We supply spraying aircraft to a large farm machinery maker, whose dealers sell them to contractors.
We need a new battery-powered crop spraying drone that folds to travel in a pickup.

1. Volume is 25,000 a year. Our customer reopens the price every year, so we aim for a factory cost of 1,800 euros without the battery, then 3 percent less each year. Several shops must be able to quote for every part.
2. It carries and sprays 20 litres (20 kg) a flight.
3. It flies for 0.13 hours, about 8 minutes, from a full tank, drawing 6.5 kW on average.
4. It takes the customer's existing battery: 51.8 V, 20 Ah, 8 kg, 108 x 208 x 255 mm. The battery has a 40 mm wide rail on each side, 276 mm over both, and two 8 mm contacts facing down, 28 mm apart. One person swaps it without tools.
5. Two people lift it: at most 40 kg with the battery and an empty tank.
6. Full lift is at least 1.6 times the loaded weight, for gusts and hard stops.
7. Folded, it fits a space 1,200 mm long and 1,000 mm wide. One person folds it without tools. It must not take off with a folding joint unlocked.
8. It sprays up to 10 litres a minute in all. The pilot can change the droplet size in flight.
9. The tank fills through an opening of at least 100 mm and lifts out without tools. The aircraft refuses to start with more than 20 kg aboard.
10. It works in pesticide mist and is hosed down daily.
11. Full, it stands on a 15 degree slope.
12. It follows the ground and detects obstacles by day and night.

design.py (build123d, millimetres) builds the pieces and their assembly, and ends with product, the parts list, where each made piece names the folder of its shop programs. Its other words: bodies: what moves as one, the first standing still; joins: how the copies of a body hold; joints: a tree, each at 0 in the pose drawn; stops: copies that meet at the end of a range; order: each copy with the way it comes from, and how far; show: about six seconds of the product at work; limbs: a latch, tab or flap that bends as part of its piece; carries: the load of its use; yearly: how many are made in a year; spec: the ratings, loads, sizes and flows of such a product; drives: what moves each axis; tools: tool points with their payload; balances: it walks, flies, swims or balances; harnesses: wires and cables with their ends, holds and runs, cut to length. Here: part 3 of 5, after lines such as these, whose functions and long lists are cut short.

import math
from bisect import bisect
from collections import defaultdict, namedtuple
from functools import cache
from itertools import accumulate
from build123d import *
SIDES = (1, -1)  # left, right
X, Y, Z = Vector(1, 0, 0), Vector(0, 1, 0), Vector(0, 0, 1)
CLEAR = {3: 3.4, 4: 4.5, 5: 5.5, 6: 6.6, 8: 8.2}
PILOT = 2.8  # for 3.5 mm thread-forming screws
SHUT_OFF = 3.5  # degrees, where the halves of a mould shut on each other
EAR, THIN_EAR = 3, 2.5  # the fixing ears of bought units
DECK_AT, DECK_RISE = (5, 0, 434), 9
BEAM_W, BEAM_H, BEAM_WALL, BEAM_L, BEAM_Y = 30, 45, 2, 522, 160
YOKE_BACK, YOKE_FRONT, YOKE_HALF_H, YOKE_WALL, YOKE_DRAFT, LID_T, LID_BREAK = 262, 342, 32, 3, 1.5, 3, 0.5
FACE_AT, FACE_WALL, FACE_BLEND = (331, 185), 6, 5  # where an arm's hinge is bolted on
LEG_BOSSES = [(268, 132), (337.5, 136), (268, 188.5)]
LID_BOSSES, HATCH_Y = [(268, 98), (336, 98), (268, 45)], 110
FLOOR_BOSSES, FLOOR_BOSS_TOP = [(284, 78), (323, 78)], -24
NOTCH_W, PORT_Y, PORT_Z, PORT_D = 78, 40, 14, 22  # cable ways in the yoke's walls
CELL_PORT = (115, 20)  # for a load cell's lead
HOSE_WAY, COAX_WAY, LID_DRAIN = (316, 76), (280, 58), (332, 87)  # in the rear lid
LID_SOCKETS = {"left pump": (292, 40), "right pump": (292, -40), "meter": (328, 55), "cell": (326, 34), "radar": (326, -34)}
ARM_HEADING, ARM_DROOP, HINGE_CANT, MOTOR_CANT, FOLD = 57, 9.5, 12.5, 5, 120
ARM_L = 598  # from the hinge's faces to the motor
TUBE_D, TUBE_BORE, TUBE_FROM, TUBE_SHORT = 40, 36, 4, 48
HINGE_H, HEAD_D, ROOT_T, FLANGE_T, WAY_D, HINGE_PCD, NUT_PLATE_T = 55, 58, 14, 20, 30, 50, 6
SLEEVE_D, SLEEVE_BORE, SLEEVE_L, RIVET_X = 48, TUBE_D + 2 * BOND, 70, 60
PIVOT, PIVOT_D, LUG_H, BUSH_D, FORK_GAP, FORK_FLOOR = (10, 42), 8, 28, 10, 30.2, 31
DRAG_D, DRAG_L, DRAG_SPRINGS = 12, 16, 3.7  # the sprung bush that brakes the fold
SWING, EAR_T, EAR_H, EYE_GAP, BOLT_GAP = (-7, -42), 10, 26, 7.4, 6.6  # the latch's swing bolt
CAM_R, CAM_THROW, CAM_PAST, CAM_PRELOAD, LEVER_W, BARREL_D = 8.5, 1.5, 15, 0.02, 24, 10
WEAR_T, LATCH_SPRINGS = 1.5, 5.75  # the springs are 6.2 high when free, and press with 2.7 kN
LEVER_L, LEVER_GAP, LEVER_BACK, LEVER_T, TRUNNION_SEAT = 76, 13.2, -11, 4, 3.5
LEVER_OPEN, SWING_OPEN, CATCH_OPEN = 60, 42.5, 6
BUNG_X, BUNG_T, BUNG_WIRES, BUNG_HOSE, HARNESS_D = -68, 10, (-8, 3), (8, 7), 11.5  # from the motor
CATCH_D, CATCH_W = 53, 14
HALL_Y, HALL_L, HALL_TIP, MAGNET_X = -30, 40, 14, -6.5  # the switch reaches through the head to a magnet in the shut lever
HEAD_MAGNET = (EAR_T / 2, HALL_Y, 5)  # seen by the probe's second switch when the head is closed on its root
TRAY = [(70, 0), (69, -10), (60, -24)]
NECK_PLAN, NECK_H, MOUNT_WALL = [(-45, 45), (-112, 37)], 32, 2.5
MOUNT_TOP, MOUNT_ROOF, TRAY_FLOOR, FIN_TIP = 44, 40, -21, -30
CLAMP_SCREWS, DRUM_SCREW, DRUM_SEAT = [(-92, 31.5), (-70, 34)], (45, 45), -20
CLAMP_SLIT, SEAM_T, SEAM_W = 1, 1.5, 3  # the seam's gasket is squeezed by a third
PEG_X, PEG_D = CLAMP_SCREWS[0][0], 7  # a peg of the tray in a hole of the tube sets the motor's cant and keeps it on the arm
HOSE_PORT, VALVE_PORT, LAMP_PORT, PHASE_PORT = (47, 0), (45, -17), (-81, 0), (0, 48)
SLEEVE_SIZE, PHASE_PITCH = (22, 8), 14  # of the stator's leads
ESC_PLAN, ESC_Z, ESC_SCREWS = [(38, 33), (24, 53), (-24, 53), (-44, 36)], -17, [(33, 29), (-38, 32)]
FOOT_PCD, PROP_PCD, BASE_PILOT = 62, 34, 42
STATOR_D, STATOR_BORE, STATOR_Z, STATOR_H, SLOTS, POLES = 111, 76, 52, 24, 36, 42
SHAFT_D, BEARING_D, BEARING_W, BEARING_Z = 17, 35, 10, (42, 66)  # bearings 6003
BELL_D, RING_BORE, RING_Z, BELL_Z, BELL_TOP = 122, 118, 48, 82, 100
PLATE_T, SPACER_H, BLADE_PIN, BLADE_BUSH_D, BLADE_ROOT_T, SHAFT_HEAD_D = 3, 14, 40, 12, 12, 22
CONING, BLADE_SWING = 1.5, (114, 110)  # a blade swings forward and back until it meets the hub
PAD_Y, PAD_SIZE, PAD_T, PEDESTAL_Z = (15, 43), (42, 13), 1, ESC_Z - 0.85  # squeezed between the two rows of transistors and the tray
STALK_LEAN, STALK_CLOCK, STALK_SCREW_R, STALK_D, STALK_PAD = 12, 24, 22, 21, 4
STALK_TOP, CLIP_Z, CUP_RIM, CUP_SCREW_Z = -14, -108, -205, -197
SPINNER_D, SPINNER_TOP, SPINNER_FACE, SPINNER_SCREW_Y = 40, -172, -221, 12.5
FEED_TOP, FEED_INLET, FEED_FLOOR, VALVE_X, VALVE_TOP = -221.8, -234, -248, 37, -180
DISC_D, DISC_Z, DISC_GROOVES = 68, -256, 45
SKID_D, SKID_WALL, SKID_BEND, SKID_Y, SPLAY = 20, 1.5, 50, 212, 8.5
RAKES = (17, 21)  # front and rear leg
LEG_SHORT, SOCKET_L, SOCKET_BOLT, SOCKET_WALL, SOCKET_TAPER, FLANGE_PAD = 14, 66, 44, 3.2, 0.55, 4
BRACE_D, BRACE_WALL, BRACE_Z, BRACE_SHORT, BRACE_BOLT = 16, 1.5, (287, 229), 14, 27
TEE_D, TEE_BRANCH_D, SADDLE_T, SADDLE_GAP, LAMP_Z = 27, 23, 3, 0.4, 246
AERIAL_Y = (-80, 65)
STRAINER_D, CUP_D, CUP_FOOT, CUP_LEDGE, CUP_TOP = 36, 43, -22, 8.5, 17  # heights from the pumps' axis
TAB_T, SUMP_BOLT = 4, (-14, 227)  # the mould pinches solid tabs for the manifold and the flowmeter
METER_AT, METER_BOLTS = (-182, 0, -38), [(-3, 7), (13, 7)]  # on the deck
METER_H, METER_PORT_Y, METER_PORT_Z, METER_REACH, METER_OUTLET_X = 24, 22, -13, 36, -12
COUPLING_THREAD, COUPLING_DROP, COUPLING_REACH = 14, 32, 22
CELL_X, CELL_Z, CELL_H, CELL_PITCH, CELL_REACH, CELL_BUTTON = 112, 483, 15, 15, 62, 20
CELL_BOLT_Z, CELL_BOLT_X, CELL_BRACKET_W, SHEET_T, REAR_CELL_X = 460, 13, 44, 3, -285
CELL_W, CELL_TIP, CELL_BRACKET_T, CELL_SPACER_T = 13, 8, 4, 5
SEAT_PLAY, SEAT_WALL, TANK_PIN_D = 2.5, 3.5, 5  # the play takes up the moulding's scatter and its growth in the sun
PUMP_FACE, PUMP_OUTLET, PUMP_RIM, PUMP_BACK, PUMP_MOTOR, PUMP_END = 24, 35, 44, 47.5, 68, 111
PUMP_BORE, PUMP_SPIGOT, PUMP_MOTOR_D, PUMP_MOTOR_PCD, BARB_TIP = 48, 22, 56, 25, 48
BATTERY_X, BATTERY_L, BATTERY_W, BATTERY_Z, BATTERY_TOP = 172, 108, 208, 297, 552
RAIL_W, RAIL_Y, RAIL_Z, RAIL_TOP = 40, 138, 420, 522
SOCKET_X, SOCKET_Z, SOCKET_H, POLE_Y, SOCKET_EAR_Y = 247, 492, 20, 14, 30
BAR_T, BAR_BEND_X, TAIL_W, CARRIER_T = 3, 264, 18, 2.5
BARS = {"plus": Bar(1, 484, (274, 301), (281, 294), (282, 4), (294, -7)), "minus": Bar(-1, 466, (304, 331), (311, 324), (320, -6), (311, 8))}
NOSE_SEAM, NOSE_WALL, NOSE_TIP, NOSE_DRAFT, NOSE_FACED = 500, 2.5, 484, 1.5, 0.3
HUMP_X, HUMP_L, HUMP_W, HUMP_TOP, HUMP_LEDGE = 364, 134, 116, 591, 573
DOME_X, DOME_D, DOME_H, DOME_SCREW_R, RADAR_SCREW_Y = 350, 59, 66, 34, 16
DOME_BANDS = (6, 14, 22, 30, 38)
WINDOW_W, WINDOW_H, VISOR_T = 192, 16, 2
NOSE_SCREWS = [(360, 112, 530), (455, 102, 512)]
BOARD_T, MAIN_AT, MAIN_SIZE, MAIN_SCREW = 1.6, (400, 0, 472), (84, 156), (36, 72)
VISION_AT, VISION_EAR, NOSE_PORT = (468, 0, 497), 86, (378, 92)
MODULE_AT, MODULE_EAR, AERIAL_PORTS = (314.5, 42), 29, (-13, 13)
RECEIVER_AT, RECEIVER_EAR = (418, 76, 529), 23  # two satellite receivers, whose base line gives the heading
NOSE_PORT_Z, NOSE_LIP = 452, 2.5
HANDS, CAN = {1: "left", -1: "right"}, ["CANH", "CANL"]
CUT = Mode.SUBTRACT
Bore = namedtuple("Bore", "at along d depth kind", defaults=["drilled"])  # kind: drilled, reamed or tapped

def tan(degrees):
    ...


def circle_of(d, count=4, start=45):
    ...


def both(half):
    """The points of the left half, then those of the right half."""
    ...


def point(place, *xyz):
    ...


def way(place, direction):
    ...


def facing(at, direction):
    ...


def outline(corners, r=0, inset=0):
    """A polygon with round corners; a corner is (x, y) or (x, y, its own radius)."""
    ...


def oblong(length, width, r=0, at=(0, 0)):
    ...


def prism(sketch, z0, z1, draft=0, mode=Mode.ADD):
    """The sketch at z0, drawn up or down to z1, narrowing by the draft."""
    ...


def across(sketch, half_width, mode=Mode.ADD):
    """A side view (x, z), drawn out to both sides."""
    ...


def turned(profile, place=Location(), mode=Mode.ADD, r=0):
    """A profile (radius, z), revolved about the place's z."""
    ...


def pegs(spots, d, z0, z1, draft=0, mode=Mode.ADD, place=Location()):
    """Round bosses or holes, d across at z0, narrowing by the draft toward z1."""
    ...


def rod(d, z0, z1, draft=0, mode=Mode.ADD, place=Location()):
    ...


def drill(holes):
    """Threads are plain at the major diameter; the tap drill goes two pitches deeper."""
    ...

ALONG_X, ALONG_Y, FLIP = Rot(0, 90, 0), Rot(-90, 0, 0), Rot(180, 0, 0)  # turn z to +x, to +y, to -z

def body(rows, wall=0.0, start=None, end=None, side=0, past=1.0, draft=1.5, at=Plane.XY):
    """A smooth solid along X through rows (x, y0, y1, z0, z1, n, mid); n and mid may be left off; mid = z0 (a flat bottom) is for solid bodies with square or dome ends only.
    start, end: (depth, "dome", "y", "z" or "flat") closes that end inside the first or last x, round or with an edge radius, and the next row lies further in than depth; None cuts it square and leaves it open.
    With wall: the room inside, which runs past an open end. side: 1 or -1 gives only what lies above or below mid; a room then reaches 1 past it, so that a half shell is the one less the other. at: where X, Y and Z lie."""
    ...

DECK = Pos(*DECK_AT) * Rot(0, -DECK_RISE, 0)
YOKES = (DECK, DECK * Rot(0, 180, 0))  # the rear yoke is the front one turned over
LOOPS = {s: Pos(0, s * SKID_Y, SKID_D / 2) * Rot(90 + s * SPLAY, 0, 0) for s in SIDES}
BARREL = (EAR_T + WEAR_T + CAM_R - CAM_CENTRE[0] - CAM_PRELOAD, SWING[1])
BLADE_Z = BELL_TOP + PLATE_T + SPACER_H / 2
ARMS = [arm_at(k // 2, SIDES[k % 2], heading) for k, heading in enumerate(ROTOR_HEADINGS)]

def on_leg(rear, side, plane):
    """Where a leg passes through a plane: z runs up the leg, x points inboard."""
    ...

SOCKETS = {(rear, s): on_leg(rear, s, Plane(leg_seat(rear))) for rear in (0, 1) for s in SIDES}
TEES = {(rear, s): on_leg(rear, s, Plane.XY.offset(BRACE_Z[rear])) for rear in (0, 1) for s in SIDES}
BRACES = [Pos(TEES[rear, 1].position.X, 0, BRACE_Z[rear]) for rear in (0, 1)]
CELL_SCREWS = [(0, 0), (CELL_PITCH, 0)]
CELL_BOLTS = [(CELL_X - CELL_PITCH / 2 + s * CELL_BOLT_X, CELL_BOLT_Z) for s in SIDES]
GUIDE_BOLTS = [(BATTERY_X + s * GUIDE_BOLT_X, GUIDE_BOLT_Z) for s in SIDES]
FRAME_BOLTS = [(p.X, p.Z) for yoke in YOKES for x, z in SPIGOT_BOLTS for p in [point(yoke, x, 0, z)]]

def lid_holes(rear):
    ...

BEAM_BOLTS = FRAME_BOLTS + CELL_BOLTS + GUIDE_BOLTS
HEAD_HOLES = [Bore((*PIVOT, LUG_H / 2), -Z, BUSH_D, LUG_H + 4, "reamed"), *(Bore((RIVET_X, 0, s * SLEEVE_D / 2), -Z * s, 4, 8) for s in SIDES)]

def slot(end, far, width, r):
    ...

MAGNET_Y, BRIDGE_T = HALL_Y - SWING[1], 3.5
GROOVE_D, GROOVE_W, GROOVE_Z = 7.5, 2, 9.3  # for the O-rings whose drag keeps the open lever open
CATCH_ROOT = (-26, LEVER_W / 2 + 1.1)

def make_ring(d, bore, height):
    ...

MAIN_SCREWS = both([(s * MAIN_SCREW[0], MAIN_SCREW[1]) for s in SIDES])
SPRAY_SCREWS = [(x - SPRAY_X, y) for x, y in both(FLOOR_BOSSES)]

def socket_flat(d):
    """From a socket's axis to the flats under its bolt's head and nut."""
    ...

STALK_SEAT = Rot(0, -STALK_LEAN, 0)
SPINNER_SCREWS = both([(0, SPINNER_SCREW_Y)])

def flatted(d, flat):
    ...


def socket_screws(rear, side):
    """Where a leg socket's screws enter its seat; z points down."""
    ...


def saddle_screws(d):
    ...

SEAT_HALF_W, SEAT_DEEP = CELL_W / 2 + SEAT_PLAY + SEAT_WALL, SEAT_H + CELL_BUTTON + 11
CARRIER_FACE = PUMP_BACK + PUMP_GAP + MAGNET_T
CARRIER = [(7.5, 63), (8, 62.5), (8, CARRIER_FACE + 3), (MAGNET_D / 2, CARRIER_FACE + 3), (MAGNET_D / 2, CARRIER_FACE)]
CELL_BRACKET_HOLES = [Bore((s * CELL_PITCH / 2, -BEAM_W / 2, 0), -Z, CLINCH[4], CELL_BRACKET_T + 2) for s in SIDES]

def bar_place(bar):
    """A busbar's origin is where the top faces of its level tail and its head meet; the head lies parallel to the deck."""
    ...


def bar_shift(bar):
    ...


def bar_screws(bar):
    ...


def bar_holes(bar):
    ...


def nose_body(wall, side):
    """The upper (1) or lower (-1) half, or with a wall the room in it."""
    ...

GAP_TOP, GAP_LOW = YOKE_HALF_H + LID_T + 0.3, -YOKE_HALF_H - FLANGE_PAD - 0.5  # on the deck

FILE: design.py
def yoke_gap():
    """The side view of the gap that the covers leave for the front yoke."""
    corners = [point(DECK, x, 0, z) for x, z in ((YOKE_FRONT + 2, GAP_TOP), (240, GAP_TOP), (240, GAP_LOW), (YOKE_FRONT + 2, GAP_LOW))]
    return outline([*((p.X, p.Z) for p in corners), (corners[-1].X + (NOSE_SEAM - corners[-1].Z) * tan(SHUT_OFF), NOSE_SEAM)])


def hump(wall):
    with BuildPart() as plinth:
        prism(oblong(HUMP_L - 2 * wall, HUMP_W - 2 * wall, 32 - wall, (HUMP_X, 0)), 535, HUMP_TOP - wall, 8)
        fillet(plinth.edges().group_by(Axis.Z)[-1], 7 - wall)
        prism(oblong(HUMP_L + 5 - 2 * wall, HUMP_W + 5 - 2 * wall, 34.5 - wall, (HUMP_X, 0)), 535, HUMP_LEDGE - wall, 8)
        fillet(plinth.edges().filter_by_position(Axis.Z, HUMP_LEDGE - wall - 0.1, HUMP_LEDGE - wall + 0.1), NOSE_WALL / 2)
    return plinth.part


def nose_crown(wall):
    """The upper half with its plinth blended in."""
    with BuildPart() as crown:
        add(nose_body(wall, 1))
        add(hump(wall))
        fillet(crown.edges(Select.NEW), 2 + wall)
    return crown.part


DOME_SCREWS = circle_of(2 * DOME_SCREW_R, 3, 0)


def nose_window():
    return prism(oblong(20, WINDOW_W, 0, (NOSE_TIP + 4, 0)), NOSE_SEAM - 1, NOSE_SEAM + WINDOW_H, 5, Mode.PRIVATE)


def seam_lip(play):
    """The inner half of the lower cover's wall rises into the upper one, so that the seam sheds water."""
    outer, inner = (nose_body(wall, 1).split(Plane.XY.offset(NOSE_SEAM - 0.5)).faces().sort_by(Axis.Z)[0] for wall in (1.1 - play, NOSE_WALL - 0.2 + 2 * play))
    with BuildPart() as lip:
        extrude(outer, NOSE_LIP + play, dir=Z)
        extrude(inner, NOSE_LIP + play, dir=Z, mode=CUT)
        split(bisect_by=Plane.YZ.offset(YOKE_FRONT + 22 - play))
    return lip.part


RECEIVER_SCREWS = both([(RECEIVER_AT[0] + s * RECEIVER_EAR, RECEIVER_AT[1], RECEIVER_AT[2] + THIN_EAR) for s in SIDES])


def make_nose_top():
    dome_screws = [(DOME_X + x, y) for x, y in DOME_SCREWS]
    with BuildPart() as cover:
        add(nose_crown(0))
        with BuildPart(mode=CUT) as room:
            add(nose_crown(NOSE_WALL))
            pegs(both(NOSE_SCREWS) + RECEIVER_SCREWS, 7, 0, 40, -0.55, CUT)
            fillet(room.edges(Select.NEW), NOSE_WALL / 2)
            pegs(dome_screws, 7.4, HUMP_TOP, HUMP_TOP - 11, 1, CUT)
            fillet(room.edges(Select.NEW), NOSE_WALL / 2)
        across(yoke_gap(), 150, CUT)
        add(nose_window(), mode=CUT)
        add(seam_lip(0.2), mode=CUT)
        pegs(RECEIVER_SCREWS, PILOT + 0.1, 0, 11, 0.55, CUT)
        pegs(both(NOSE_SCREWS), PILOT + 0.1, 0, 22, 0.55, CUT)
        pegs(dome_screws, PILOT + 0.1, HUMP_TOP, HUMP_TOP - 11, 0.55, CUT)
        pegs(both([(DOME_X, RADAR_SCREW_Y)]), CLEAR[3], HUMP_TOP, HUMP_TOP - 3, mode=CUT)
        pegs([(DOME_X, 0)], 16, HUMP_TOP, HUMP_TOP - 3, mode=CUT)
    return cover.part


NOSE_HANGERS = [DECK * Pos(*p, -YOKE_HALF_H) for p in both(FLOOR_BOSSES[1:])]
NOSE_POSTS = [*(point(Pos(*MAIN_AT), *p, 0) for p in MAIN_SCREWS), *(point(Pos(*VISION_AT), 0, s * VISION_EAR, 0) for s in SIDES)]
NOSE_HOLES = [Bore(p.position, way(p, -Z), CLEAR[4], 5) for p in NOSE_HANGERS]


def screw_wells(wall):
    """The wells that the screws and the leads go up and the hollows of the posts, or with a wall the towers round them."""
    with BuildPart() as wells:
        for hanger in NOSE_HANGERS:
            at = hanger.position
            pegs([(at.X + 1.5, at.Y)], 13 + 2 * wall, at.Z + 5, 420, -1.5)
        split(bisect_by=Plane(NOSE_HANGERS[0]).offset(wall * 1.5 - 3), keep=Keep.BOTTOM)
        pegs(both(NOSE_SCREWS), 8 + 2 * wall, wall * 1.5 - 3, -110, -0.6)
        pegs(NOSE_POSTS, 3.4 + 1.8 * wall, 6 * wall - 12, -60, -0.6)
        pegs(both([NOSE_PORT]), 20 + 2 * wall, NOSE_PORT_Z + wall * 1.5 - 3, 420, -1.5)
    return wells.part


def make_nose_bottom(machined=True):
    with BuildPart() as cover:
        add(nose_body(0, -1))
        with BuildPart(mode=CUT) as room:
            add(nose_body(NOSE_WALL, -1))
            add(screw_wells(2), mode=CUT)
            fillet(room.edges(Select.NEW).filter_by_position(Axis.Z, 0, NOSE_SEAM), NOSE_WALL / 2)
        add(screw_wells(2).split(Plane.XY.offset(NOSE_SEAM)))
        add(screw_wells(0), mode=CUT)
        with BuildPart(mode=CUT):
            across(yoke_gap(), 150)
            pegs([(p.position.X + 1.5, p.position.Y) for p in NOSE_HANGERS], 22, 420, 470, mode=CUT)
        pegs(NOSE_POSTS, PILOT + 0.1, 0, -10, 0.55, CUT)
        pegs(both(NOSE_SCREWS), 3.8, 0, -3, mode=CUT)
        pegs(both([NOSE_PORT]), 14, NOSE_PORT_Z, NOSE_PORT_Z - 3, mode=CUT)
        add(seam_lip(0))
        if machined:
            drill(NOSE_HOLES)
    return cover.part


def make_visor():
    with BuildPart() as visor:
        prism(outline([(-104, 0, 2), (104, 0, 2), (101, WINDOW_H + 4, 6), (-101, WINDOW_H + 4, 6)]), 0, VISOR_T)
    return visor.part


def make_radar_dome():
    r = DOME_D / 2
    with BuildPart() as dome:
        bands = [(r + 0.6 - 0.4 * k - dr, z) for k, z in enumerate(DOME_BANDS) for dr in (0.1, 0.4)]
        turned([(r + 0.6, 0), *bands, (r - 1.7, DOME_H, 4), (0, DOME_H), (0, DOME_H - 2), (r - 3.9, DOME_H - 2, 2), (r - 2, 0)])
        for k in range(len(DOME_SCREWS)):
            prism(Rot(0, 0, 120 * k) * slot(DOME_SCREW_R + 5, r - 1.8, 11, 5), 0, 2.5)
        pegs(DOME_SCREWS, 3.8, 0, 2.5, mode=CUT)
    return dome.part


# ---- Bought parts, to their outer sizes

HEADS = {"ISO4762": {3: (5.5, 3, 2.5), 4: (7, 4, 3), 5: (8.5, 5, 4), 6: (10, 6, 5)},  # across, high, key
         "ISO7380": {3: (5.7, 1.65, 2), 4: (7.6, 2.2, 2.5), 5: (9.5, 2.75, 3), 6: (10.5, 3.3, 4), 8: (14, 4.4, 5)}}
NUTS = {4: (7, 3.2, 5), 5: (8, 4.7, 6.2), 6: (10, 5.2, 7), 8: (13, 6.8, 9.2)}  # across flats, hexagon, overall


def hexagon(across_flats):
    return outline(circle_of(across_flats / math.cos(math.pi / 6), 6, 0))


def make_screw(standard, m, length):
    d, high, key = HEADS[standard][m]
    with BuildPart() as screw:
        crown = [(d / 2, 0.9 * high), (0.45 * d, high)] if standard == "ISO4762" else [(d / 2, 0.15 * high), (0.42 * d, 0.55 * high), (0.32 * d, high)]
        turned([(0, -length), (m / 2, -length), (m / 2, 0), (d / 2, 0), *crown, (0, high)])
        prism(hexagon(key), high, 0.45 * high, mode=CUT)
    return screw.part


def make_tapping_screw(length):
    with BuildPart() as screw:
        turned([(0, -length), (0.35, -length), (1.75, 2.8 - length), (1.75, 0), (3.3, 0), (3.3, 1.7), (2.25, 2.9), (0, 2.9)])
    return screw.part


def make_lock_nut(m):
    flats, high, overall = NUTS[m]
    with BuildPart() as nut:
        prism(hexagon(flats), 0, high)
        rod(0.94 * flats, high, overall, 17)
        rod(m, 0, overall, mode=CUT)
    return nut.part


def make_stepped(*steps, bore=0):
    """A round part from steps (diameter, from z, to z)."""
    with BuildPart() as part:
        for step in steps:
            rod(*step)
        if bore:
            rod(bore, -200, 200, mode=CUT)
    return part.part


def make_o_ring(bore, cord):
    with BuildPart() as ring:
        Torus((bore + cord) / 2, cord / 2)
    return ring.part


RIVET_GRIP = 9


def make_rivet():
    with BuildPart() as rivet:
        head = [(0, 2.4), (1.6, 2.1), (2.9, 1.1), (3.5, 0), (2, 0)]
        turned([*head, *((r, -RIVET_GRIP - z) for r, z in reversed(head))])
    return rivet.part


def make_arm_tube(arm):
    """The hole for the tray's peg is square to the hinge in both rear tubes, and 10 degrees to one side in each front tube."""
    motor = arm.hinge.inverse() * arm.motor
    with BuildPart() as tube:
        add(ALONG_X * Pos(0, 0, TUBE_FROM) * make_ring(TUBE_D, TUBE_BORE, ARM_L - TUBE_SHORT - TUBE_FROM))
        drill([*HEAD_HOLES[1:], Bore(point(motor, PEG_X, 0, 0), way(motor, -Z), PEG_D + 0.1, TUBE_D)])
    return tube.part


def make_grommet(hole, wall, bore=0):
    """Its flange lies on z = 0 and its lip behind the wall; without a bore it is a blanking plug."""
    r = hole / 2
    with BuildPart() as grommet:
        turned([(bore / 2, 1.5), (r + 2, 1.5), (r + 2, 0), (r + 0.3, 0), (r + 0.3, -wall), (r + 1.3, -wall), (r - 0.3, -wall - 1.5), (bore / 2, -wall - 1.5)])
    return grommet.part


def make_barrel_nut():
    with BuildPart() as nut:
        rod(BARREL_D - 0.08, -12.5, 12.5)
        rod(6, -6, 6, mode=CUT, place=ALONG_X)
    return nut.part


COIL_END = 4


def make_stator():
    with BuildPart() as stator:
        with BuildSketch(Plane.XY.offset(STATOR_Z)):
            Circle(STATOR_D / 2)
            Circle(STATOR_BORE / 2, mode=CUT)
            with PolarLocations(STATOR_D / 2, SLOTS, 180 / SLOTS):
                Rectangle(4, 2, mode=CUT)
        extrude(amount=STATOR_H)
        with BuildSketch(Plane.XY.offset(STATOR_Z - COIL_END)):
            with PolarLocations(48, SLOTS):
                Rectangle(10, 6.8)
        extrude(amount=STATOR_H + 2 * COIL_END)
        prism(oblong(*SLEEVE_SIZE, 3, PHASE_PORT), STATOR_Z - 2, MOUNT_ROOF)  # the sleeve of its leads
    return stator.part


def make_magnet_ring():
    with BuildPart() as ring:
        add(Pos(0, 0, RING_Z) * make_ring(BELL_D, RING_BORE, BELL_Z - RING_Z))
        with BuildSketch(Plane.XY.offset(STATOR_Z)):
            with PolarLocations(57.7, POLES):
                Rectangle(3.2, 7)
        extrude(amount=STATOR_H)
    return ring.part


ARM_LAMP_L, ARM_LAMP_X = 38, -90


def make_arm_lamp():
    with BuildPart() as lamp:
        prism(oblong(ARM_LAMP_L, 48, 5, (ARM_LAMP_X, 0)), NECK_H, NECK_H + 23, 4)
        fillet(lamp.edges().group_by(Axis.Z)[-1], 2.5)
        with BuildSketch(Plane.XY.offset(NECK_H + 11)), Locations((ARM_LAMP_X, 0)):  # the flutes of its lens
            with GridLocations(ARM_LAMP_L, 6, 2, 6):
                Rectangle(5, 2)
            with GridLocations(6, 48, 5, 2):
                Rectangle(2, 5)
        extrude(amount=12, mode=CUT)
        prism(oblong(11, 68, 3, (CLAMP_SCREWS[0][0], 0)), NECK_H, NECK_H + EAR)
        pegs(both(CLAMP_SCREWS[:1]), CLEAR[3], NECK_H, NECK_H + EAR, mode=CUT)
    return lamp.part


SPINNER_THREADS = [*(Bore((*p, SPINNER_FACE), Z, 3, 9) for p in SPINNER_SCREWS), *(Bore((0, s * SPINNER_D / 2, CUP_SCREW_Z), -Y * s, 3, 6) for s in SIDES)]


def make_atomizer_motor():
    with BuildPart() as motor:
        rod(SPINNER_D, SPINNER_FACE, SPINNER_TOP)
        rod(SPINNER_D + 4, SPINNER_FACE + 2, CUP_RIM)
        rod(5.1, SPINNER_FACE, SPINNER_FACE + 30, mode=CUT)
        drill(SPINNER_THREADS)
    return motor.part


def make_atomizer_shaft():
    with BuildPart() as shaft:
        rod(5, DISC_Z + 5, SPINNER_FACE + 29.9)
        prism(flatted(5, 2), DISC_Z + 0.3, DISC_Z + 5)
        rod(4, DISC_Z - 6.5, DISC_Z + 0.3)
    return shaft.part


def make_valve():
    with BuildPart() as valve:
        at = Pos(VALVE_X, 0, 0)
        turned([(0, FEED_INLET - 9), (8, FEED_INLET - 9, 2), (8, -218), (11, -218, 1), (11, -194, 2), (4, -194), (4, VALVE_TOP), (0, VALVE_TOP)], at)
        rod(14, 26, VALVE_X, place=Pos(0, 0, FEED_INLET) * ALONG_X)
        rod(10, 19, 26, place=Pos(0, 0, FEED_INLET) * ALONG_X)
        rod(6.5, FEED_INLET - 4, VALVE_TOP, mode=CUT, place=at)
        rod(6.2, 19, VALVE_X, mode=CUT, place=Pos(0, 0, FEED_INLET) * ALONG_X)
    return valve.part


PUMP_MOTOR_THREADS = [*(Bore((*p, PUMP_MOTOR), Z, 3, 7) for p in circle_of(PUMP_MOTOR_PCD)), *(Bore((*p, PUMP_END), -Z, 4, 9) for p in circle_of(40, 6, 30))]


def make_pump_motor():
    with BuildPart() as motor:
        rod(PUMP_MOTOR_D, PUMP_MOTOR, PUMP_END)
        rod(PUMP_MOTOR_D + 8, PUMP_END - 16, PUMP_END)
        rod(5.1, PUMP_MOTOR, PUMP_MOTOR + 25, mode=CUT)
        drill(PUMP_MOTOR_THREADS)
    return motor.part


def make_pump_shaft():
    with BuildPart() as shaft:
        prism(flatted(4.98, 2), CARRIER_FACE + 1, CARRIER[0][1])
        rod(4.98, CARRIER[0][1], PUMP_MOTOR + 24.9)
    return shaft.part


def make_strainer():
    """Its basket is open at the top and comes out with the dirt in it."""
    top = CUP_LEDGE - CUP_FOOT
    with BuildPart() as strainer:
        turned([(0, -4), (22, -4), (22, 0), (STRAINER_D / 2, 0), (STRAINER_D / 2, 10), (12, 10), (12, top), (10, top), (10, 2), (0, 2)])
        prism(oblong(40, 5, 2), -4, -14)
        for k in range(2):
            prism(Rot(0, 0, 90 * k) * oblong(30, 12), 13, top - 3, mode=CUT)  # windows of the mesh
    return strainer.part


def make_tank_pin():
    r, grip = TANK_PIN_D / 2, 2 * SEAT_HALF_W
    with BuildPart() as pin:
        turned([(0, 12), (5.5, 12), (5.5, 9), (3.5, 6), (5.5, 2), (5.5, 0), (r, 0), (r, -grip), (r + 0.4, -grip - 0.4), (r + 0.4, -grip - 1), (r - 0.5, -grip - 5), (0, -grip - 5)])
    return pin.part


METER_THREADS = [Bore((METER_OUTLET_X, s * METER_PORT_Y, -METER_H), Z, COUPLING_THREAD, 8) for s in SIDES]


def make_flowmeter():
    """Each channel comes in by a spigot in front and leaves by a threaded port below."""
    with BuildPart() as meter:
        prism(oblong(46, 62, 5), 0, -METER_H)
        extrude(Plane.XZ.offset(-TAB_T / 2) * oblong(30, 26, 4, (5, 0)), EAR, dir=Y)
        for s in SIDES:
            prism(oblong(10, 4, 0, (0, s * 33)) - oblong(6, 2.4, 0, (0, s * 32.2)), -12, -18)  # eye for a cable tie
            port = Pos(0, s * METER_PORT_Y, METER_PORT_Z) * ALONG_X
            rod(8, 0, METER_REACH, place=port)
            rod(6.2, METER_OUTLET_X, METER_REACH, mode=CUT, place=port)
        drill([port._replace(d=9, depth=15) for port in METER_THREADS])
        drill([*METER_THREADS, *(Bore((x, TAB_T / 2, z), Y, CLEAR[4], EAR) for x, z in METER_BOLTS)])
    return meter.part


def make_hose_coupling():
    """Its socket screws into the flowmeter; a thumb on the latch frees the elbow plug with its hose, and both halves shut. Drawn coupled."""
    elbow = Pos(0, 0, COUPLING_DROP) * ALONG_X
    with BuildPart() as coupling:
        rod(COUPLING_THREAD, -7, 0)
        turned([(0, 0), (9, 0), (9, 20, 1), (6, 20), (6, COUPLING_DROP + 6, 2), (0, COUPLING_DROP + 6)])
        prism(oblong(6, 12, 1, (-9, 0)), 10, 19)
        rod(8, 0, COUPLING_REACH, place=elbow)
        rod(7, -7, COUPLING_DROP + 3.5, mode=CUT)
        rod(6.2, 0, COUPLING_REACH, mode=CUT, place=elbow)
    return coupling.part


def make_load_cell():
    tip = CELL_REACH + CELL_TIP
    with BuildPart() as cell:
        across(outline([(-7, 0), (22, 0), (22, 1.5), (tip, 1.5), (tip, CELL_H - 1.5), (22, CELL_H - 1.5), (22, CELL_H), (-7, CELL_H)]), CELL_W / 2)
        across(oblong(22, 7, 3.4, (38, CELL_H / 2)), 7, CUT)
        pegs([(CELL_REACH, 0)], 10, CELL_H - 2, CELL_BUTTON)
        pegs([(CELL_REACH, 0)], 12, CELL_BUTTON - 3, CELL_BUTTON)
        pegs([(0, 0), (CELL_PITCH, 0)], CLEAR[4], 0, CELL_H, mode=CUT)
    return cell.part


PIN_H = 16


def make_battery():
    plug = SOCKET_Z + SOCKET_H + 0.5
    with BuildPart() as battery:
        with BuildSketch(Plane.XY.offset(BATTERY_Z + 10)):
            RectangleRounded(BATTERY_L, BATTERY_W, 8)
            with GridLocations(16, BATTERY_W, 5, 2):
                Rectangle(5, 4, mode=CUT)
            with GridLocations(BATTERY_L, 20, 2, 9):
                Rectangle(4, 6, mode=CUT)
        extrude(amount=plug - BATTERY_Z - 10)
        prism(oblong(BATTERY_L, BATTERY_W, 8), BATTERY_Z + 10, BATTERY_Z, 10)
        prism(oblong(BATTERY_L, BATTERY_W, 8), plug, BATTERY_TOP, 3)
        prism(oblong(42, 76, 5, (SOCKET_X - BATTERY_X - 11, 0)), plug, BATTERY_TOP - 8, 3)
        prism(oblong(RAIL_W, 2 * RAIL_Y, 2), RAIL_Z, RAIL_TOP)
        for s in SIDES:
            prism(oblong(26, 120, 6, (s * 24, 0)), BATTERY_TOP, BATTERY_TOP - 24, 3, CUT)  # the handle lies between these
        pegs(both([(SOCKET_X - BATTERY_X, POLE_Y)]), 8, plug, plug + PIN_H + 1, mode=CUT)
    return battery.part


SOCKET_THREADS = [Bore((0, bar.side * POLE_Y, bar.tail_z - SOCKET_Z), Z, 6, 11) for bar in BARS.values()]

def make_battery_socket():
    with BuildPart() as socket:
        prism(oblong(19, 50, 3), 0, SOCKET_H)
        prism(oblong(32, 2 * SOCKET_EAR_Y + 9, 1, (-2, 0)), 0, THIN_EAR)
        for post in SOCKET_THREADS:
            pegs([post.at[:2]], 13, 0, post.at[2])
            pegs([post.at[:2]], 8, SOCKET_H, SOCKET_H + PIN_H)
        pegs(both([(0, SOCKET_EAR_Y)]), 3.8, 0, EAR, mode=CUT)
        drill(SOCKET_THREADS)
    return socket.part


LUG_T = 1
LUG_BARRELS = {"Ring terminal": (6.8, 16), "Feed terminal": (4, 14), "Feed fuse": (9, 36)}  # across, and their end from the screw


def make_ring_terminal(kind):
    barrel, length = LUG_BARRELS[kind]
    with BuildPart() as terminal:
        rod(10, 0, LUG_T)
        prism(oblong(10, 3.6, 0, (5, 0)), 0, LUG_T)
        rod(barrel - 0.1, 8, length, place=Pos(0, 0, barrel / 2) * ALONG_X)
        rod(5.3, 0, LUG_T, mode=CUT)
    return terminal.part


SOCKET_MOUTH, SOCKET_BACK = 10, -LID_T - 6


def make_panel_socket():
    with BuildPart() as socket:
        prism(hexagon(11), -LID_T, SOCKET_BACK)
        rod(8, -LID_T, SOCKET_MOUTH)
    return socket.part


def make_socket_nut():
    with BuildPart() as nut:
        prism(hexagon(11), 0, 2.5)
        rod(8, 0, 2.5, mode=CUT)
    return nut.part


TIE_MOUNT_H = 5


def make_tie_mount():
    with BuildPart() as mount:
        prism(oblong(16, 16, 2), 0, 1.5)
        prism(oblong(9, 8), 1.5, TIE_MOUNT_H)
        prism(oblong(5, 8), 1.5, TIE_MOUNT_H - 1.5, mode=CUT)
    return mount.part


MODULE_L, MODULE_H, SMA_L = 54, 17, 6


def make_module(aerial_ports=()):
    with BuildPart() as module:
        prism(oblong(MODULE_L, 46, 4), 0, MODULE_H)
        prism(oblong(14, 2 * MODULE_EAR + 10, 3), 0, EAR)
        pegs(both([(0, MODULE_EAR)]), CLEAR[4], 0, EAR, mode=CUT)
        across(oblong(6.4, 4.4, 0, (MODULE_L / 2, MODULE_H / 2)), 4.5, CUT)  # socket JST GH
        for y in aerial_ports:
            rod(6.3, 0, SMA_L, place=facing((MODULE_L / 2, y, MODULE_H / 2), X))  # sockets SMA
    return module.part


def make_receiver():
    with BuildPart() as receiver:
        prism(oblong(36, 36, 5), 0, 13)
        prism(oblong(2 * RECEIVER_EAR + 10, 10, 3), 0, THIN_EAR)
        pegs([(s * RECEIVER_EAR, 0) for s in SIDES], 3.8, 0, THIN_EAR, mode=CUT)
    return receiver.part


RADAR_THREADS = [Bore((0, s * RADAR_SCREW_Y, 0), Z, 3, 7) for s in SIDES]


def make_radar():
    with BuildPart() as radar:
        rod(50, 0, 14)
        prism(oblong(14, 46, 2), 14, 60)
        drill(RADAR_THREADS)
    return radar.part


def make_vision_unit():
    with BuildPart() as unit:
        prism(oblong(16, 2 * VISION_EAR - 16, 2), 0, 20)
        prism(oblong(10, 2 * VISION_EAR + 10, 3), 0, THIN_EAR)
        for s in SIDES:
            rod(12, 8, 12, place=Pos(0, s * 60, 11) * ALONG_X)
        pegs(both([(0, VISION_EAR)]), 3.8, 0, EAR, mode=CUT)
    return unit.part


def foot_threads(d):
    return [Bore((*p, 0), -Z, 4, 8) for p in saddle_screws(d)]


# Units on the tubes have their flat back at z = 0, and the tube along y; on a brace, x points down.
def make_rear_radar():
    with BuildPart() as radar:
        prism(oblong(52, 64, 8), -12, -34, 6)
        prism(oblong(44, 22, 3), 0, -12)
        for y in (-28, -22, -16, 16, 22, 28):
            prism(oblong(58, 2, 0, (0, y)), -2, -13)
        drill(foot_threads(BRACE_D))
    return radar.part


CAMERA_Z = -25


def make_camera_gimbal():
    with BuildPart() as gimbal:
        prism(oblong(42, 62, 5), 0, -9)
        for y, w in ((24, 14), (-25.5, 11)):
            extrude(Plane.XZ.offset(-y) * outline([(-13, -8), (13, -8), (11, CAMERA_Z - 11, 10), (-11, CAMERA_Z - 11, 10)]), w / 2, both=True)
        rod(8.1, -26, 26, mode=CUT, place=Pos(0, 0, CAMERA_Z) * ALONG_Y)
        drill(foot_threads(BRACE_D))
    return gimbal.part


def make_camera():
    with BuildPart() as camera:
        rod(30, -19.8, 16.8, place=Pos(0, 0, CAMERA_Z) * ALONG_Y)
        rod(8, -25.8, 25.8, place=Pos(0, 0, CAMERA_Z) * ALONG_Y)
        rod(15, CAMERA_Z, CAMERA_Z - 18)
    return camera.part


LAMP_BODY = Pos(0, -10, -36) * Rot(-RAKES[0], 0, 0)  # upright on the raked leg


def make_headlamp():
    with BuildPart() as lamp:
        prism(oblong(46, 20, 4), 0, -10)
        extrude(Plane.YZ * outline([(14, 0), (-24, 0), (-36, -22), (18, -40)]), 9, both=True)
        extrude(LAMP_BODY * oblong(40, 76, 5), 9, both=True)
        drill(foot_threads(SKID_D))
    return lamp.part


def make_headlamp_lens():
    with BuildPart() as lens:
        extrude(LAMP_BODY * Pos(0, 0, -11) * oblong(24, 66, 3), 2)
    return lens.part


def make_aerial():
    with BuildPart() as aerial:
        prism(oblong(42, 20, 4), 0, -14)
        turned([(0, 20), (5, 20), (5, 45), (3.5, 98, 3), (0, 98)], Pos(0, 0, -7) * Rot(0, 84, 0))
        drill(foot_threads(BRACE_D))
    return aerial.part


# ---- Where each copy stands, what it moves with, and the order of assembly

# Every machine screw without a lock nut is set with thread locker
PLACES, BODIES = defaultdict(list), defaultdict(list, frame=[])
JOINS, JOINTS, STOPS, LIMBS, DRIVES = [], [], [], [], []
TIE_MOUNTS, LUGS = defaultdict(dict), defaultdict(list)


def xyz(vector):
    return [round(v, 4) for v in Vector(vector)]


class Bench:
    """The steps of the main line, or of a group that is built aside."""

    def __init__(self, body="frame"):
        self.body, self.steps = body, []

    def copy(self, piece, place, body=None):
        PLACES[piece].append(place)
        name = f"{piece}-{len(PLACES[piece])}"
        BODIES[body or self.body].append(name)
        return name

    def put(self, piece, place, come=Z, travel=50, body=None, join=None):
        """One copy, which comes along one of its own axes; join is (another copy, how)."""
        name = self.copy(piece, place, body)
        self.steps.append({"put": [name], "from": xyz(way(place, come)), "travel": travel})
        if join:
            JOINS.append([name, *join])
        return name

    def also(self, piece, place, body=None):
        """A copy that comes in the same step as the last one."""
        self.steps[-1]["put"].append(self.copy(piece, place, body))
        return self.steps[-1]["put"][-1]

    def several(self, piece, place, spots, z, turn=Location(), travel=50, body=None):
        first, *rest = [place * Pos(*spot, z) * turn for spot in spots]
        return [self.put(piece, first, Z, travel, body), *(self.also(piece, p, body) for p in rest)]

    def group(self, name, bench, come, travel):
        self.steps += [{"group": name, "steps": bench.steps}, {"put": ["@" + name], "from": xyz(come), "travel": travel}]


def hinge(name, on, moves, place, **more):
    JOINTS.append({"name": name, "type": "hinge", "on": on, "moves": moves, "at": xyz(place.position), "axis": xyz(way(place, Z)), **more})


def on_beam(spots, side):
    return Plane((0, side * BEAM_Y, 0), X, Y * side).location, [(x, -side * z) for x, z in spots]


def beam_bolts(bench, spots, side, under_nut=0, heads=1, length=40):
    """The heads lie outside (1) or inside (-1) the frame."""
    head_up, nut_up = (Location(), FLIP)[::heads]
    bench.several(f"Button screw M5x{length}", *on_beam(spots, side), heads * BEAM_W / 2, head_up)
    bench.several("Lock nut M5", *on_beam(spots, side), -heads * (BEAM_W / 2 + under_nut), nut_up, 15)


def clinched(line, piece, place, holes, nut, come=Z, travel=50, thickness=SHEET_T):
    """A sheet piece, with nuts pressed into its far face beforehand."""
    bench = Bench()
    sheet = bench.put(piece, place)
    for hole in holes:
        bench.put(nut, place * Pos(hole.at) * Pos(0, 0, -thickness) * FLIP, travel=10, join=(sheet, "press"))
    line.group(sheet.lower().replace("-", " "), bench, way(place, come), travel)


def clamp_on(bench, piece, tube, d):
    """A unit and its saddle. tube lies on the tube's axis, with y along it and z toward the saddle."""
    place = tube * Pos(0, 0, -d / 2)
    saddle = bench.put("Brace saddle" if d == BRACE_D else "Leg saddle", place, travel=25)
    unit = bench.put(piece, place, -Z, 25)
    JOINS.extend([jaw, bench.tube, "clamp"] for jaw in (saddle, unit))
    if piece == "Camera gimbal":
        bench.also("Camera", place, "camera")
    if piece == "Headlamp":
        bench.also("Headlamp lens", place)
    bench.several("Button screw M4x10", place, saddle_screws(d), SADDLE_T, travel=15)
    return place


def fit_frame(line):
    line.steps.append({"put": [line.copy("Yoke", YOKES[0])]})
    beams = [line.put("Side beam", DECK * Pos(0, s * BEAM_Y), -X, 60, join=("Yoke-1", "glue")) for s in SIDES]
    rear_yoke = line.put("Yoke", YOKES[1], X, 60)
    JOINS.extend([beam, rear_yoke, "glue"] for beam in beams)
    for s in SIDES:
        line.several("Crush sleeve", *on_beam(BEAM_BOLTS, s), -BEAM_W / 2)
        beam_bolts(line, FRAME_BOLTS, s)
        line.put("Battery guide", Plane((BATTERY_X, s * (BEAM_Y - BEAM_W / 2), 0), X * s, -Y * s).location)
        beam_bolts(line, GUIDE_BOLTS, s, 3)
        bracket = Pos(CELL_X - CELL_PITCH / 2, s * (BEAM_Y + BEAM_W / 2), CELL_Z) * Rot(0, 0, 90 - 90 * s)
        clinched(line, "Cell bracket", bracket, CELL_BRACKET_HOLES, "Clinch nut M4", Y, thickness=CELL_BRACKET_T)
        beam_bolts(line, CELL_BOLTS, s, CELL_BRACKET_T, -1, 45)
        cell = Pos(CELL_X, s * BEAM_Y, CELL_Z) * Rot(0, 0, 180)
        line.put("Load cell", cell)
        line.several("Button screw M4x20", cell, CELL_SCREWS, CELL_H)
        port = facing((YOKE_FRONT - (YOKE_HALF_H - PORT_Z) * tan(YOKE_DRAFT), s * PORT_Y, PORT_Z), (1, 0, -tan(YOKE_DRAFT)))
        cell_port = facing((YOKE_BACK + (YOKE_HALF_H - CELL_PORT[1]) * tan(YOKE_DRAFT), s * CELL_PORT[0], CELL_PORT[1]), (-1, 0, -tan(YOKE_DRAFT)))
        for k, pieces in enumerate((("Port grommet", "Lead grommet"), ("Port plug", "Lead port plug"))):
            for piece, place in zip(pieces, (port, cell_port)):
                line.put(piece, YOKES[k] * place, travel=15, join=(f"Yoke-{k + 1}", "press"))
    for arm in ARMS:
        face = arm.hinge * ALONG_X
        line.put("Nut plate", face * Pos(0, 0, -ROOT_T - FACE_WALL - NUT_PLATE_T), travel=70)
        line.steps[-1]["from"] = xyz(way(YOKES[arm.rear] * Rot(0, 0, arm.side * ARM_HEADING) * Rot(0, ARM_DROOP, 0), Z))
        root = line.put("Hinge root", arm.hinge, X)
        line.several("Cap screw M6x20", face, circle_of(HINGE_PCD), -6.5)
        line.put("Latch switch", face * Pos(0, HALL_Y, HALL_TIP), join=(root, "glue"))
        line.put("Hinge liner", face * Pos(0, 0, -ROOT_T), join=(root, "glue"))


def fit_supply(line):
    block = Bench()
    socket = Pos(SOCKET_X, 0, SOCKET_Z)
    notch = Plane.YZ.offset(YOKE_BACK + 0.5).location
    line.put("Notch plug", YOKES[1] * notch, Y, 60, join=("Yoke-2", "glue"))
    block.put("Notch seal", DECK * notch, join=("Yoke-1", "glue"))
    for name, bar in BARS.items():
        clinched(block, f"Busbar {name}", bar_place(bar), bar_holes(bar), "Clinch nut M5", way(Rot(0, DECK_RISE, 0), X), 40)
    block.put("Battery socket", socket, -X)
    for bar in BARS.values():
        block.put("Button screw M6x12", Pos(SOCKET_X, bar.side * POLE_Y, bar.tail_z - BAR_T) * FLIP)
    block.put("Busbar carrier", DECK, -Z, 60)
    block.several("Tapping screw 9.5", socket, both([(0, SOCKET_EAR_Y)]), THIN_EAR)
    for bar in BARS.values():
        block.put("Tapping screw 13", DECK * Pos(*bar.post, bar_shift(bar).Z))
    line.group("power block", block, way(DECK, Z), 80)
    line.several("Button screw M4x8", DECK, both(FLOOR_BOSSES[:1]), FLOOR_BOSS_TOP + CARRIER_T)
    for arm in ARMS:
        spots = {"beam": (DECK, 284, 112, 90), "yoke": (YOKES[1], 297, 153, 12), "hose": (YOKES[1], 318, 123, 87)} if arm.rear else {"yoke": (DECK, 304, 138, 65)}
        for use, (yoke, x, y, turn) in spots.items():
            place = yoke * Pos(x, arm.side * y, YOKE_WALL - YOKE_HALF_H) * Rot(0, 0, arm.side * turn)
            TIE_MOUNTS[arm.name][use] = line.put("Tie mount", place, travel=70, join=(f"Yoke-{YOKES.index(yoke) + 1}", "glue")), place
    line.put("Spray board", SPRAY_BOARD, travel=70)
    line.several("Button screw M4x8", SPRAY_BOARD, SPRAY_SCREWS, BOARD_T)


def fit_arm(line, arm):
    name, at, root = arm.name, arm.hinge, f"Hinge root-{ARMS.index(arm) + 1}"
    latch = Bench(f"{name} swing bolt")
    line.put("Barrel nut", at * Pos(*SWING), travel=30, body=latch.body)

    bench = Bench(f"{name} arm")
    head = bench.put("Hinge head", at)
    for turn in (Location(), FLIP):
        bench.put("Hinge bush", at * Pos(*PIVOT) * turn * Pos(0, 0, LUG_H / 2), join=(head, "press"))
    seat = bench.put("Wear plate", at * Plane.YZ.offset(EAR_T).location, travel=20, join=(head, "glue"))
    bench.put("Latch magnet", at * Pos(*HEAD_MAGNET), travel=20, join=(head, "glue"))
    tube = bench.put("Arm tube" if arm.rear else f"Arm tube {name}", at * FLIP if arm is ARMS[3] else at, X, 80, join=(head, "glue"))
    bench.put("Tube bung" if arm.rear else "Front bung", arm.motor * Plane.YZ.offset(BUNG_X).location, travel=20, join=(tube, "press"))
    line.group(f"{name} arm", bench, way(at, X), 40)
    pivot = at * Pos(*PIVOT)
    drag = pivot * Pos(0, 0, LUG_H / 2 + 1)  # the nut sets the springs to 4 kN, whose friction of 12 N m keeps a folded arm folded
    line.put("Drag bush", drag, travel=20)
    line.put("Disc springs", drag * Pos(0, 0, DRAG_L), travel=10)
    line.put("Hinge bolt", drag * Pos(0, 0, DRAG_L + DRAG_SPRINGS), travel=75)
    line.put("Lock nut M6", pivot * FLIP * Pos(0, 0, HINGE_H / 2), travel=20)

    lever = latch.put("Latch lever", at * Pos(*BARREL), body=f"{name} lever")
    latch.put("Latch magnet", at * Pos(*BARREL) * Pos(MAGNET_X, MAGNET_Y) * ALONG_X, -Z, 10, f"{name} lever", (lever, "glue"))
    pin = Bench(latch.body)
    trunnion = pin.put("Latch trunnion", at * Pos(*BARREL))
    for s in SIDES:
        pin.put("Drag ring", at * Pos(*BARREL, s * GROOVE_Z), Z * s, 10)
    latch.group(f"{name} trunnion", pin, way(at, -Z), 50)
    line.group(f"{name} latch", latch, way(at, X), 30)
    springs = at * Pos(*BARREL) * Pos(TRUNNION_SEAT, 0) * ALONG_X
    line.put("Latch springs", springs, travel=40, body=latch.body)
    bolt = line.put("Latch screw", springs * Pos(0, 0, LATCH_SPRINGS), body=latch.body)
    line.steps[-1] = {"put": [bolt], "path": [xyz(way(at, move)) for move in (X * 41, Y * 9, Z * 35)]}
    JOINS.append([trunnion, bolt, "linked"])  # it hangs on the screw, whose head clamps it once the lever is shut
    catch_at = at * Plane((RIVET_X, 0, 0), Y, X).location
    catch = line.put("Safety catch", catch_at, Z, ARM_L - RIVET_X, bench.body)
    line.steps[-1]["turn"] = {"at": xyz(catch_at.position), "axis": xyz(way(catch_at, -Z)), "angle": 90}
    for turn in (Location(), FLIP):
        line.put("Rivet", at * Pos(RIVET_X, 0) * turn * Pos(0, 0, CATCH_D / 2), body=bench.body, join=(catch, "stake"))

    LIMBS.append({"name": f"{name} catch", "of": catch, "box": [[-64, 9.5, -8], [CATCH_ROOT[0], 17, 8]], "at": xyz(point(catch_at, *CATCH_ROOT, 0)),
                  "axis": xyz(way(catch_at, -Z)), "range": [0, CATCH_OPEN]})
    undone = {f"{name} catch": CATCH_OPEN, f"{name} lever": LEVER_OPEN}
    hinge(f"{name} swing bolt", "frame", latch.body, at * Pos(*SWING) * FLIP, range=[0, SWING_OPEN], after=undone, holds_by=[lever, seat])
    hinge(f"{name} lever", latch.body, f"{name} lever", at * Pos(*BARREL) * FLIP, range=[0, LEVER_OPEN], after={f"{name} catch": CATCH_OPEN}, holds_by=[catch, lever])
    hinge(f"{name} fold", "frame", bench.body, pivot, range=[0, FOLD], after={**stowed(arm), **undone, f"{name} swing bolt": SWING_OPEN}, holds_by=[lever, seat])
    STOPS.extend({"joint": f"{name} fold", "at": angle, "between": [head, root]} for angle in (0, FOLD))
    STOPS.extend({"joint": f"{name} {joint}", "at": angle, "between": pair}
                 for joint, angle, *pair in (("lever", 0, lever, catch), ("lever", LEVER_OPEN, lever, bolt), ("swing bolt", SWING_OPEN, bolt, root)))


def stowed(arm):
    """The propeller turned across its arm, with both blades laid back along it."""
    heading = way(arm.motor.inverse() * arm.rotor, X)
    return {f"{arm.name} rotor": round(90 - math.degrees(math.atan2(heading.Y, heading.X))), f"{arm.name} blade 1": 90, f"{arm.name} blade 2": -90}


def fit_power_unit(line, arm):
    name, at = arm.name, arm.motor
    body, rotor = f"{name} arm", f"{name} rotor"
    bench = Bench(body)
    tray = bench.put("Controller tray", at)
    for y in PAD_Y:
        bench.put("Thermal pad", at * Pos(0, y, PEDESTAL_Z), join=(tray, "glue"))
    bench.put("Speed controller", at * Pos(0, 0, ESC_Z))
    bench.several("Button screw M3x8", at, both(ESC_SCREWS), ESC_Z + BOARD_T)
    floor = TRAY[-1][1]
    ports = {"Hose grommet": (*HOSE_PORT, floor), "Lead grommet": (*VALVE_PORT, floor)} if arm.rear else {
        "Hose port plug": (*HOSE_PORT, floor), "Lead port plug": (*VALVE_PORT, floor), "Stalk port plug": (0, 0, FIN_TIP)}
    for piece, spot in ports.items():
        bench.put(piece, at * Pos(*spot) * FLIP, travel=15, join=(tray, "press"))
    bench.put("Seam gasket", at * Pos(0, 0, -CLAMP_SLIT), join=(tray, "glue"))
    if arm.rear:
        fit_atomizer(bench, arm)
    line.group(f"{name} controller", bench, way(at, -Z), 50)

    bench = Bench(body)
    base = bench.put("Stator base", at)
    inner_rings = []
    bench.put("Bearing spacer", at * Pos(0, 0, BEARING_Z[0] + BEARING_W), body=rotor)
    for z, come in zip(BEARING_Z, (-Z, Z)):
        bench.put("Motor bearing outer", at * Pos(0, 0, z), come, join=(base, "press"))
        inner_rings.append(bench.also("Motor bearing inner", at * Pos(0, 0, z), rotor))
    stator = bench.put("Stator", at, join=(base, "glue"))
    spinning = Bench(rotor)
    bell = spinning.put("Bell", arm.rotor)
    ring = spinning.put("Magnet ring", arm.rotor, -Z, join=(bell, "glue"))
    shaft = spinning.put("Motor shaft", arm.rotor, travel=70, join=(bell, "press"))
    JOINS.extend([inner, shaft, "press"] for inner in inner_rings)
    bench.group(f"{name} bell", spinning, way(at, Z), 50)
    bench.put("Shaft retainer", at * Pos(0, 0, BEARING_Z[0]) * FLIP, body=rotor)
    bench.put("Button screw M6x12", at * Pos(0, 0, BEARING_Z[0] - SHEET_T) * FLIP, body=rotor)
    mount = bench.put("Motor mount", at, -Z)
    bench.put("Phase seal", at * Pos(*PHASE_PORT, MOUNT_ROOF), -Z, join=(mount, "press"))
    bench.several("Cap screw M5x14", at, circle_of(FOOT_PCD), MOUNT_ROOF, FLIP)
    bench.put("Arm lamp", at)
    bench.several("Button screw M3x8", at, both(CLAMP_SCREWS[:1]), NECK_H + EAR)
    line.group(f"{name} motor", bench, way(at, Z), 50)
    line.several("Cap screw M5x40", at, both(CLAMP_SCREWS), -NECK_H, FLIP, body=body)
    line.several("Cap screw M5x30", at, both([DRUM_SCREW]), DRUM_SEAT, FLIP, body=body)
    hinge(rotor, body, rotor, at * Pos(0, 0, BEARING_Z[1]))
    # A propeller lifts its 138 N share at 1680 rpm and 6.7 N m, and 258 N at 2300 rpm and 12.6 N m.
    # The motor then takes 1380 W and 3530 W; at the rated torque 2490 W, 48 A from the battery and 47 A rms a phase. The controller holds it to 100 A.
    DRIVES.append({"joint": rotor, "by": [stator, ring], "rated": 10, "peak": 17, "speed": 2300 * 6, "brake": False})


def fit_propeller(line, arm):
    at, rotor, top = arm.rotor, f"{arm.name} rotor", BELL_TOP + 2 * PLATE_T + SPACER_H
    bench, pins = Bench(rotor), [(s * BLADE_PIN, 0) for s in SIDES]
    bench.put("Blade plate", at * Pos(0, 0, BELL_TOP))
    bench.put("Hub spacer", at * Pos(0, 0, BELL_TOP + PLATE_T))
    bench.several("Blade bush", at, pins, BELL_TOP + PLATE_T)
    washers = bench.several("Blade washer", at, pins, BELL_TOP + PLATE_T)
    for k, washer in enumerate(washers):
        place, name = at * Rot(0, 0, 180 * k) * Pos(BLADE_PIN, 0, BLADE_Z), f"{arm.name} blade {k + 1}"
        blade = bench.put("Blade CCW" if arm.spin > 0 else "Blade CW", place, body=name)
        hinge(name, rotor, name, place, range=[-BLADE_SWING[arm.spin > 0], BLADE_SWING[arm.spin < 0]], holds_by=[washer, blade])
    bench.several("Blade washer", at, pins, BLADE_Z + BLADE_ROOT_T / 2)
    bench.put("Blade plate", at * Pos(0, 0, top - PLATE_T))
    bench.several("Blade bolt", at, pins, top)
    bench.several("Lock nut M8", at, pins, BELL_TOP, FLIP)
    line.group(f"{arm.name} propeller", bench, way(at, Z), 30)
    line.several("Cap screw M5x30", at, circle_of(PROP_PCD), top, body=rotor)


def fit_atomizer(line, arm):
    at, body, disc = arm.stalk, f"{arm.name} arm", f"{arm.name} disc"
    bench = Bench(body)
    bench.put("Feed head", at)
    bench.put("Spray valve", at, X)
    bench.put("Feed gasket", at * Pos(0, 0, FEED_TOP))
    motor = bench.put("Atomizer motor", at)
    shaft = bench.also("Atomizer shaft", at, disc)
    bench.several("Button screw M3x35", at, SPINNER_SCREWS, FEED_FLOOR, FLIP)
    bench.put("Spray disc", at * Pos(0, 0, DISC_Z), -Z, body=disc)
    bench.put("Lock nut M4", at * Pos(0, 0, DISC_Z) * FLIP, body=disc)
    stalk = bench.put("Stalk", at)
    for s in SIDES:
        bench.put("Button screw M3x8", at * facing((0, s * (SPINNER_D / 2 + 2.65), CUP_SCREW_Z), Y * s))
    bench.put("Hose clip", at * Pos(0, 0, CLIP_Z), travel=110, join=(stalk, "press"))
    line.put("Stalk root", at, -Z, body=body)
    line.several("Button screw M4x10", at * STALK_SEAT, both([(0, STALK_SCREW_R)]), -STALK_PAD, FLIP, body=body)
    line.group(f"{arm.name} atomizer", bench, way(at, -Z), 55)
    line.put("Button screw M4x35", at * facing((0, socket_flat(STALK_D), -SOCKET_BOLT), Y), body=body)
    line.put("Lock nut M4", at * facing((0, -socket_flat(STALK_D), -SOCKET_BOLT), -Y), body=body)
    hinge(disc, body, disc, at * Pos(0, 0, SPINNER_FACE))
    DRIVES.append({"joint": disc, "by": [motor, shaft], "rated": 0.15, "peak": 0.4, "speed": 12000 * 6, "brake": False})


def fit_lids(line):
    for pole, tap, heading in (("minus", "Feed terminal", 0), ("plus", "Feed fuse", 50)):
        bar = BARS[pole]
        for spot, turn, piece in zip(bar_screws(bar), (90, -90, 90, -90, heading), ["Ring terminal"] * 4 + [tap]):
            place = bar_place(bar) * Pos(*spot) * Rot(0, 0, turn)
            LUGS[pole].append((line.put(piece, place), place, *LUG_BARRELS[piece]))
        line.several("Terminal screw", bar_place(bar), bar_screws(bar), LUG_T)
    front, lid = (yoke * Pos(0, 0, YOKE_HALF_H) for yoke in YOKES)
    clinched(line, "Front lid", front, lid_holes(0), "Clinch nut M4")
    line.several("Button screw M5x12", front, both(LID_BOSSES + LEG_BOSSES), LID_T)
    panel = Bench()
    clinched(panel, "Rear lid", lid, lid_holes(1), "Clinch nut M4")
    for spot in LID_SOCKETS.values():
        panel.put("Panel socket", lid * Pos(*spot, LID_T), -Z, 20)
    panel.several("Socket nut", lid, LID_SOCKETS.values(), LID_T, travel=15)
    for piece, spot in (("Coax grommet", COAX_WAY), *(("Hose grommet", p) for p in both([HOSE_WAY]))):
        panel.put(piece, lid * Pos(*spot, LID_T), travel=15, join=("Rear lid-1", "press"))
    line.group("rear panel", panel, way(lid, Z), 50)
    line.several("Button screw M5x12", lid, both(LID_BOSSES[:-1]), LID_T)
    line.put("Cell spacer", lid * Pos(0, 0, LID_T))
    line.several("Button screw M5x20", lid, both(LID_BOSSES[-1:]), LID_T + CELL_SPACER_T)
    line.put("Load cell", REAR_CELL, -Z)
    line.several("Button screw M4x30", REAR_CELL, CELL_SCREWS, 0, FLIP)
    line.put("Leg plate", lid)
    line.put("Leg plate", lid * Pos(0, 0, LID_T) * FLIP, -Z)


def fit_landing_gear(line):
    gear = Bench()
    braces = [gear.put("Rear brace" if rear else "Front brace", BRACES[rear] * Rot(0, 90 + (RAKES[1] if rear else -RAKES[0]), 0)) for rear in (0, 1)]
    for s, hand in HANDS.items():
        side, tees = Bench(), []
        side.put("Landing loop", LOOPS[s])
        for rear in (0, 1):
            leg, socket = TEES[rear, s], SOCKETS[rear, s]
            tee = Plane(leg.position, -Y * s, way(leg, Z).cross(Y * s)).location
            side.put("Tee shell A", tee)
            side.put("Tee shell B", tee, -Z)
            side.put("Button screw M4x35", tee * Pos(0, 0, TEE_D / 2 + 0.5))
            side.put("Lock nut M4", tee * FLIP * Pos(0, 0, TEE_D / 2 + 0.5))
            side.put(f"Leg socket {'rear' if rear else 'front'} {hand}", socket, travel=60)
            bolt = facing(point(socket, 0, 0, -SOCKET_BOLT), way(LOOPS[s], -Z * s))
            side.put("Button screw M5x35", bolt * Pos(0, 0, socket_flat(SKID_D)))
            side.put("Lock nut M5", bolt * FLIP * Pos(0, 0, socket_flat(SKID_D)))
            tees.append(tee)
        gear.group(f"{hand} skid", side, Y * s, 40)
        for tee in tees:
            gear.put("Button screw M4x30", tee * Pos(BRACE_BOLT, 0, TEE_BRANCH_D / 2 + 0.5))
            gear.put("Lock nut M4", tee * FLIP * Pos(BRACE_BOLT, 0, TEE_BRANCH_D / 2 + 0.5))
    line.group("landing gear", gear, -Z, 60)
    for corner in SOCKETS:
        for screw in socket_screws(*corner):
            line.put("Button screw M5x16", screw * Pos(0, 0, FLANGE_PAD), travel=18)
    for rear, line.tube in enumerate(braces):
        tube = BRACES[rear] * Plane((0, 0, 0), -Z, X if rear else -X).location
        clamp_on(line, "Rear radar" if rear else "Camera gimbal", tube, BRACE_D)
        clamp_on(line, "Aerial", Pos(0, AERIAL_Y[rear]) * tube * FLIP, BRACE_D)
    for k, s in enumerate(SIDES):
        line.tube, leg = f"Landing loop-{k + 1}", on_leg(0, s, Plane.XY.offset(LAMP_Z))
        up = way(leg, Z)
        back = up.cross(up.cross(X))
        clamp_on(line, "Headlamp", Plane(leg.position, up.cross(back), back).location, SKID_D)
    hinge("camera tilt", "frame", "camera", facing(point(PLACES["Camera"][0], 0, 0, CAMERA_Z), Y), range=[0, 90])
    DRIVES.append({"joint": "camera tilt", "by": ["Camera gimbal-1", "Camera-1"], "rated": 0.1, "peak": 0.25, "speed": 90, "brake": False})


def fit_nose(line):
    for piece, place in MODULES.items():
        line.put(piece, place)
        line.several("Button screw M4x8", place, both([(0, MODULE_EAR)]), EAR)
    bench = Bench()
    bottom = bench.put("Nose bottom", Location())
    for spot in both([NOSE_PORT]):
        bench.put("Nose grommet", Pos(*spot, NOSE_PORT_Z), travel=15, join=(bottom, "press"))
    bench.put("Distribution board", Pos(*MAIN_AT))
    bench.several("Tapping screw 9.5", Pos(*MAIN_AT), MAIN_SCREWS, BOARD_T)
    bench.put("Vision unit", Pos(*VISION_AT))
    bench.several("Tapping screw 9.5", Pos(*VISION_AT), both([(0, VISION_EAR)]), THIN_EAR)
    line.group("lower nose", bench, -Z, 70)
    for hanger in NOSE_HANGERS:
        line.put("Button screw M4x10", hanger * FLIP * Pos(0, 0, 3))
    bench = Bench()
    top = bench.put("Nose top", Location())
    bench.put("Visor", Plane((NOSE_TIP - NOSE_FACED, 0, NOSE_SEAM), Y, (1, 0, tan(NOSE_DRAFT))).location, join=(top, "glue"))
    for spot in both([RECEIVER_AT]):
        bench.put("Satellite receiver", Pos(*spot), -Z)
    bench.several("Tapping screw 9.5", Location(), [p[:2] for p in RECEIVER_SCREWS], RECEIVER_AT[2], FLIP)
    bench.put("Front radar", DOME)
    bench.several("Button screw M3x8", DOME, both([(0, RADAR_SCREW_Y)]), -NOSE_WALL, FLIP)
    bench.put("Radar dome", DOME, travel=70)
    bench.several("Tapping screw 9.5", DOME, DOME_SCREWS, 2.5)
    line.group("upper nose", bench, Z, 80)
    for x, y, z in both(NOSE_SCREWS):
        line.put("Tapping screw 13", Pos(x, y, z - 3) * FLIP, travel=100)
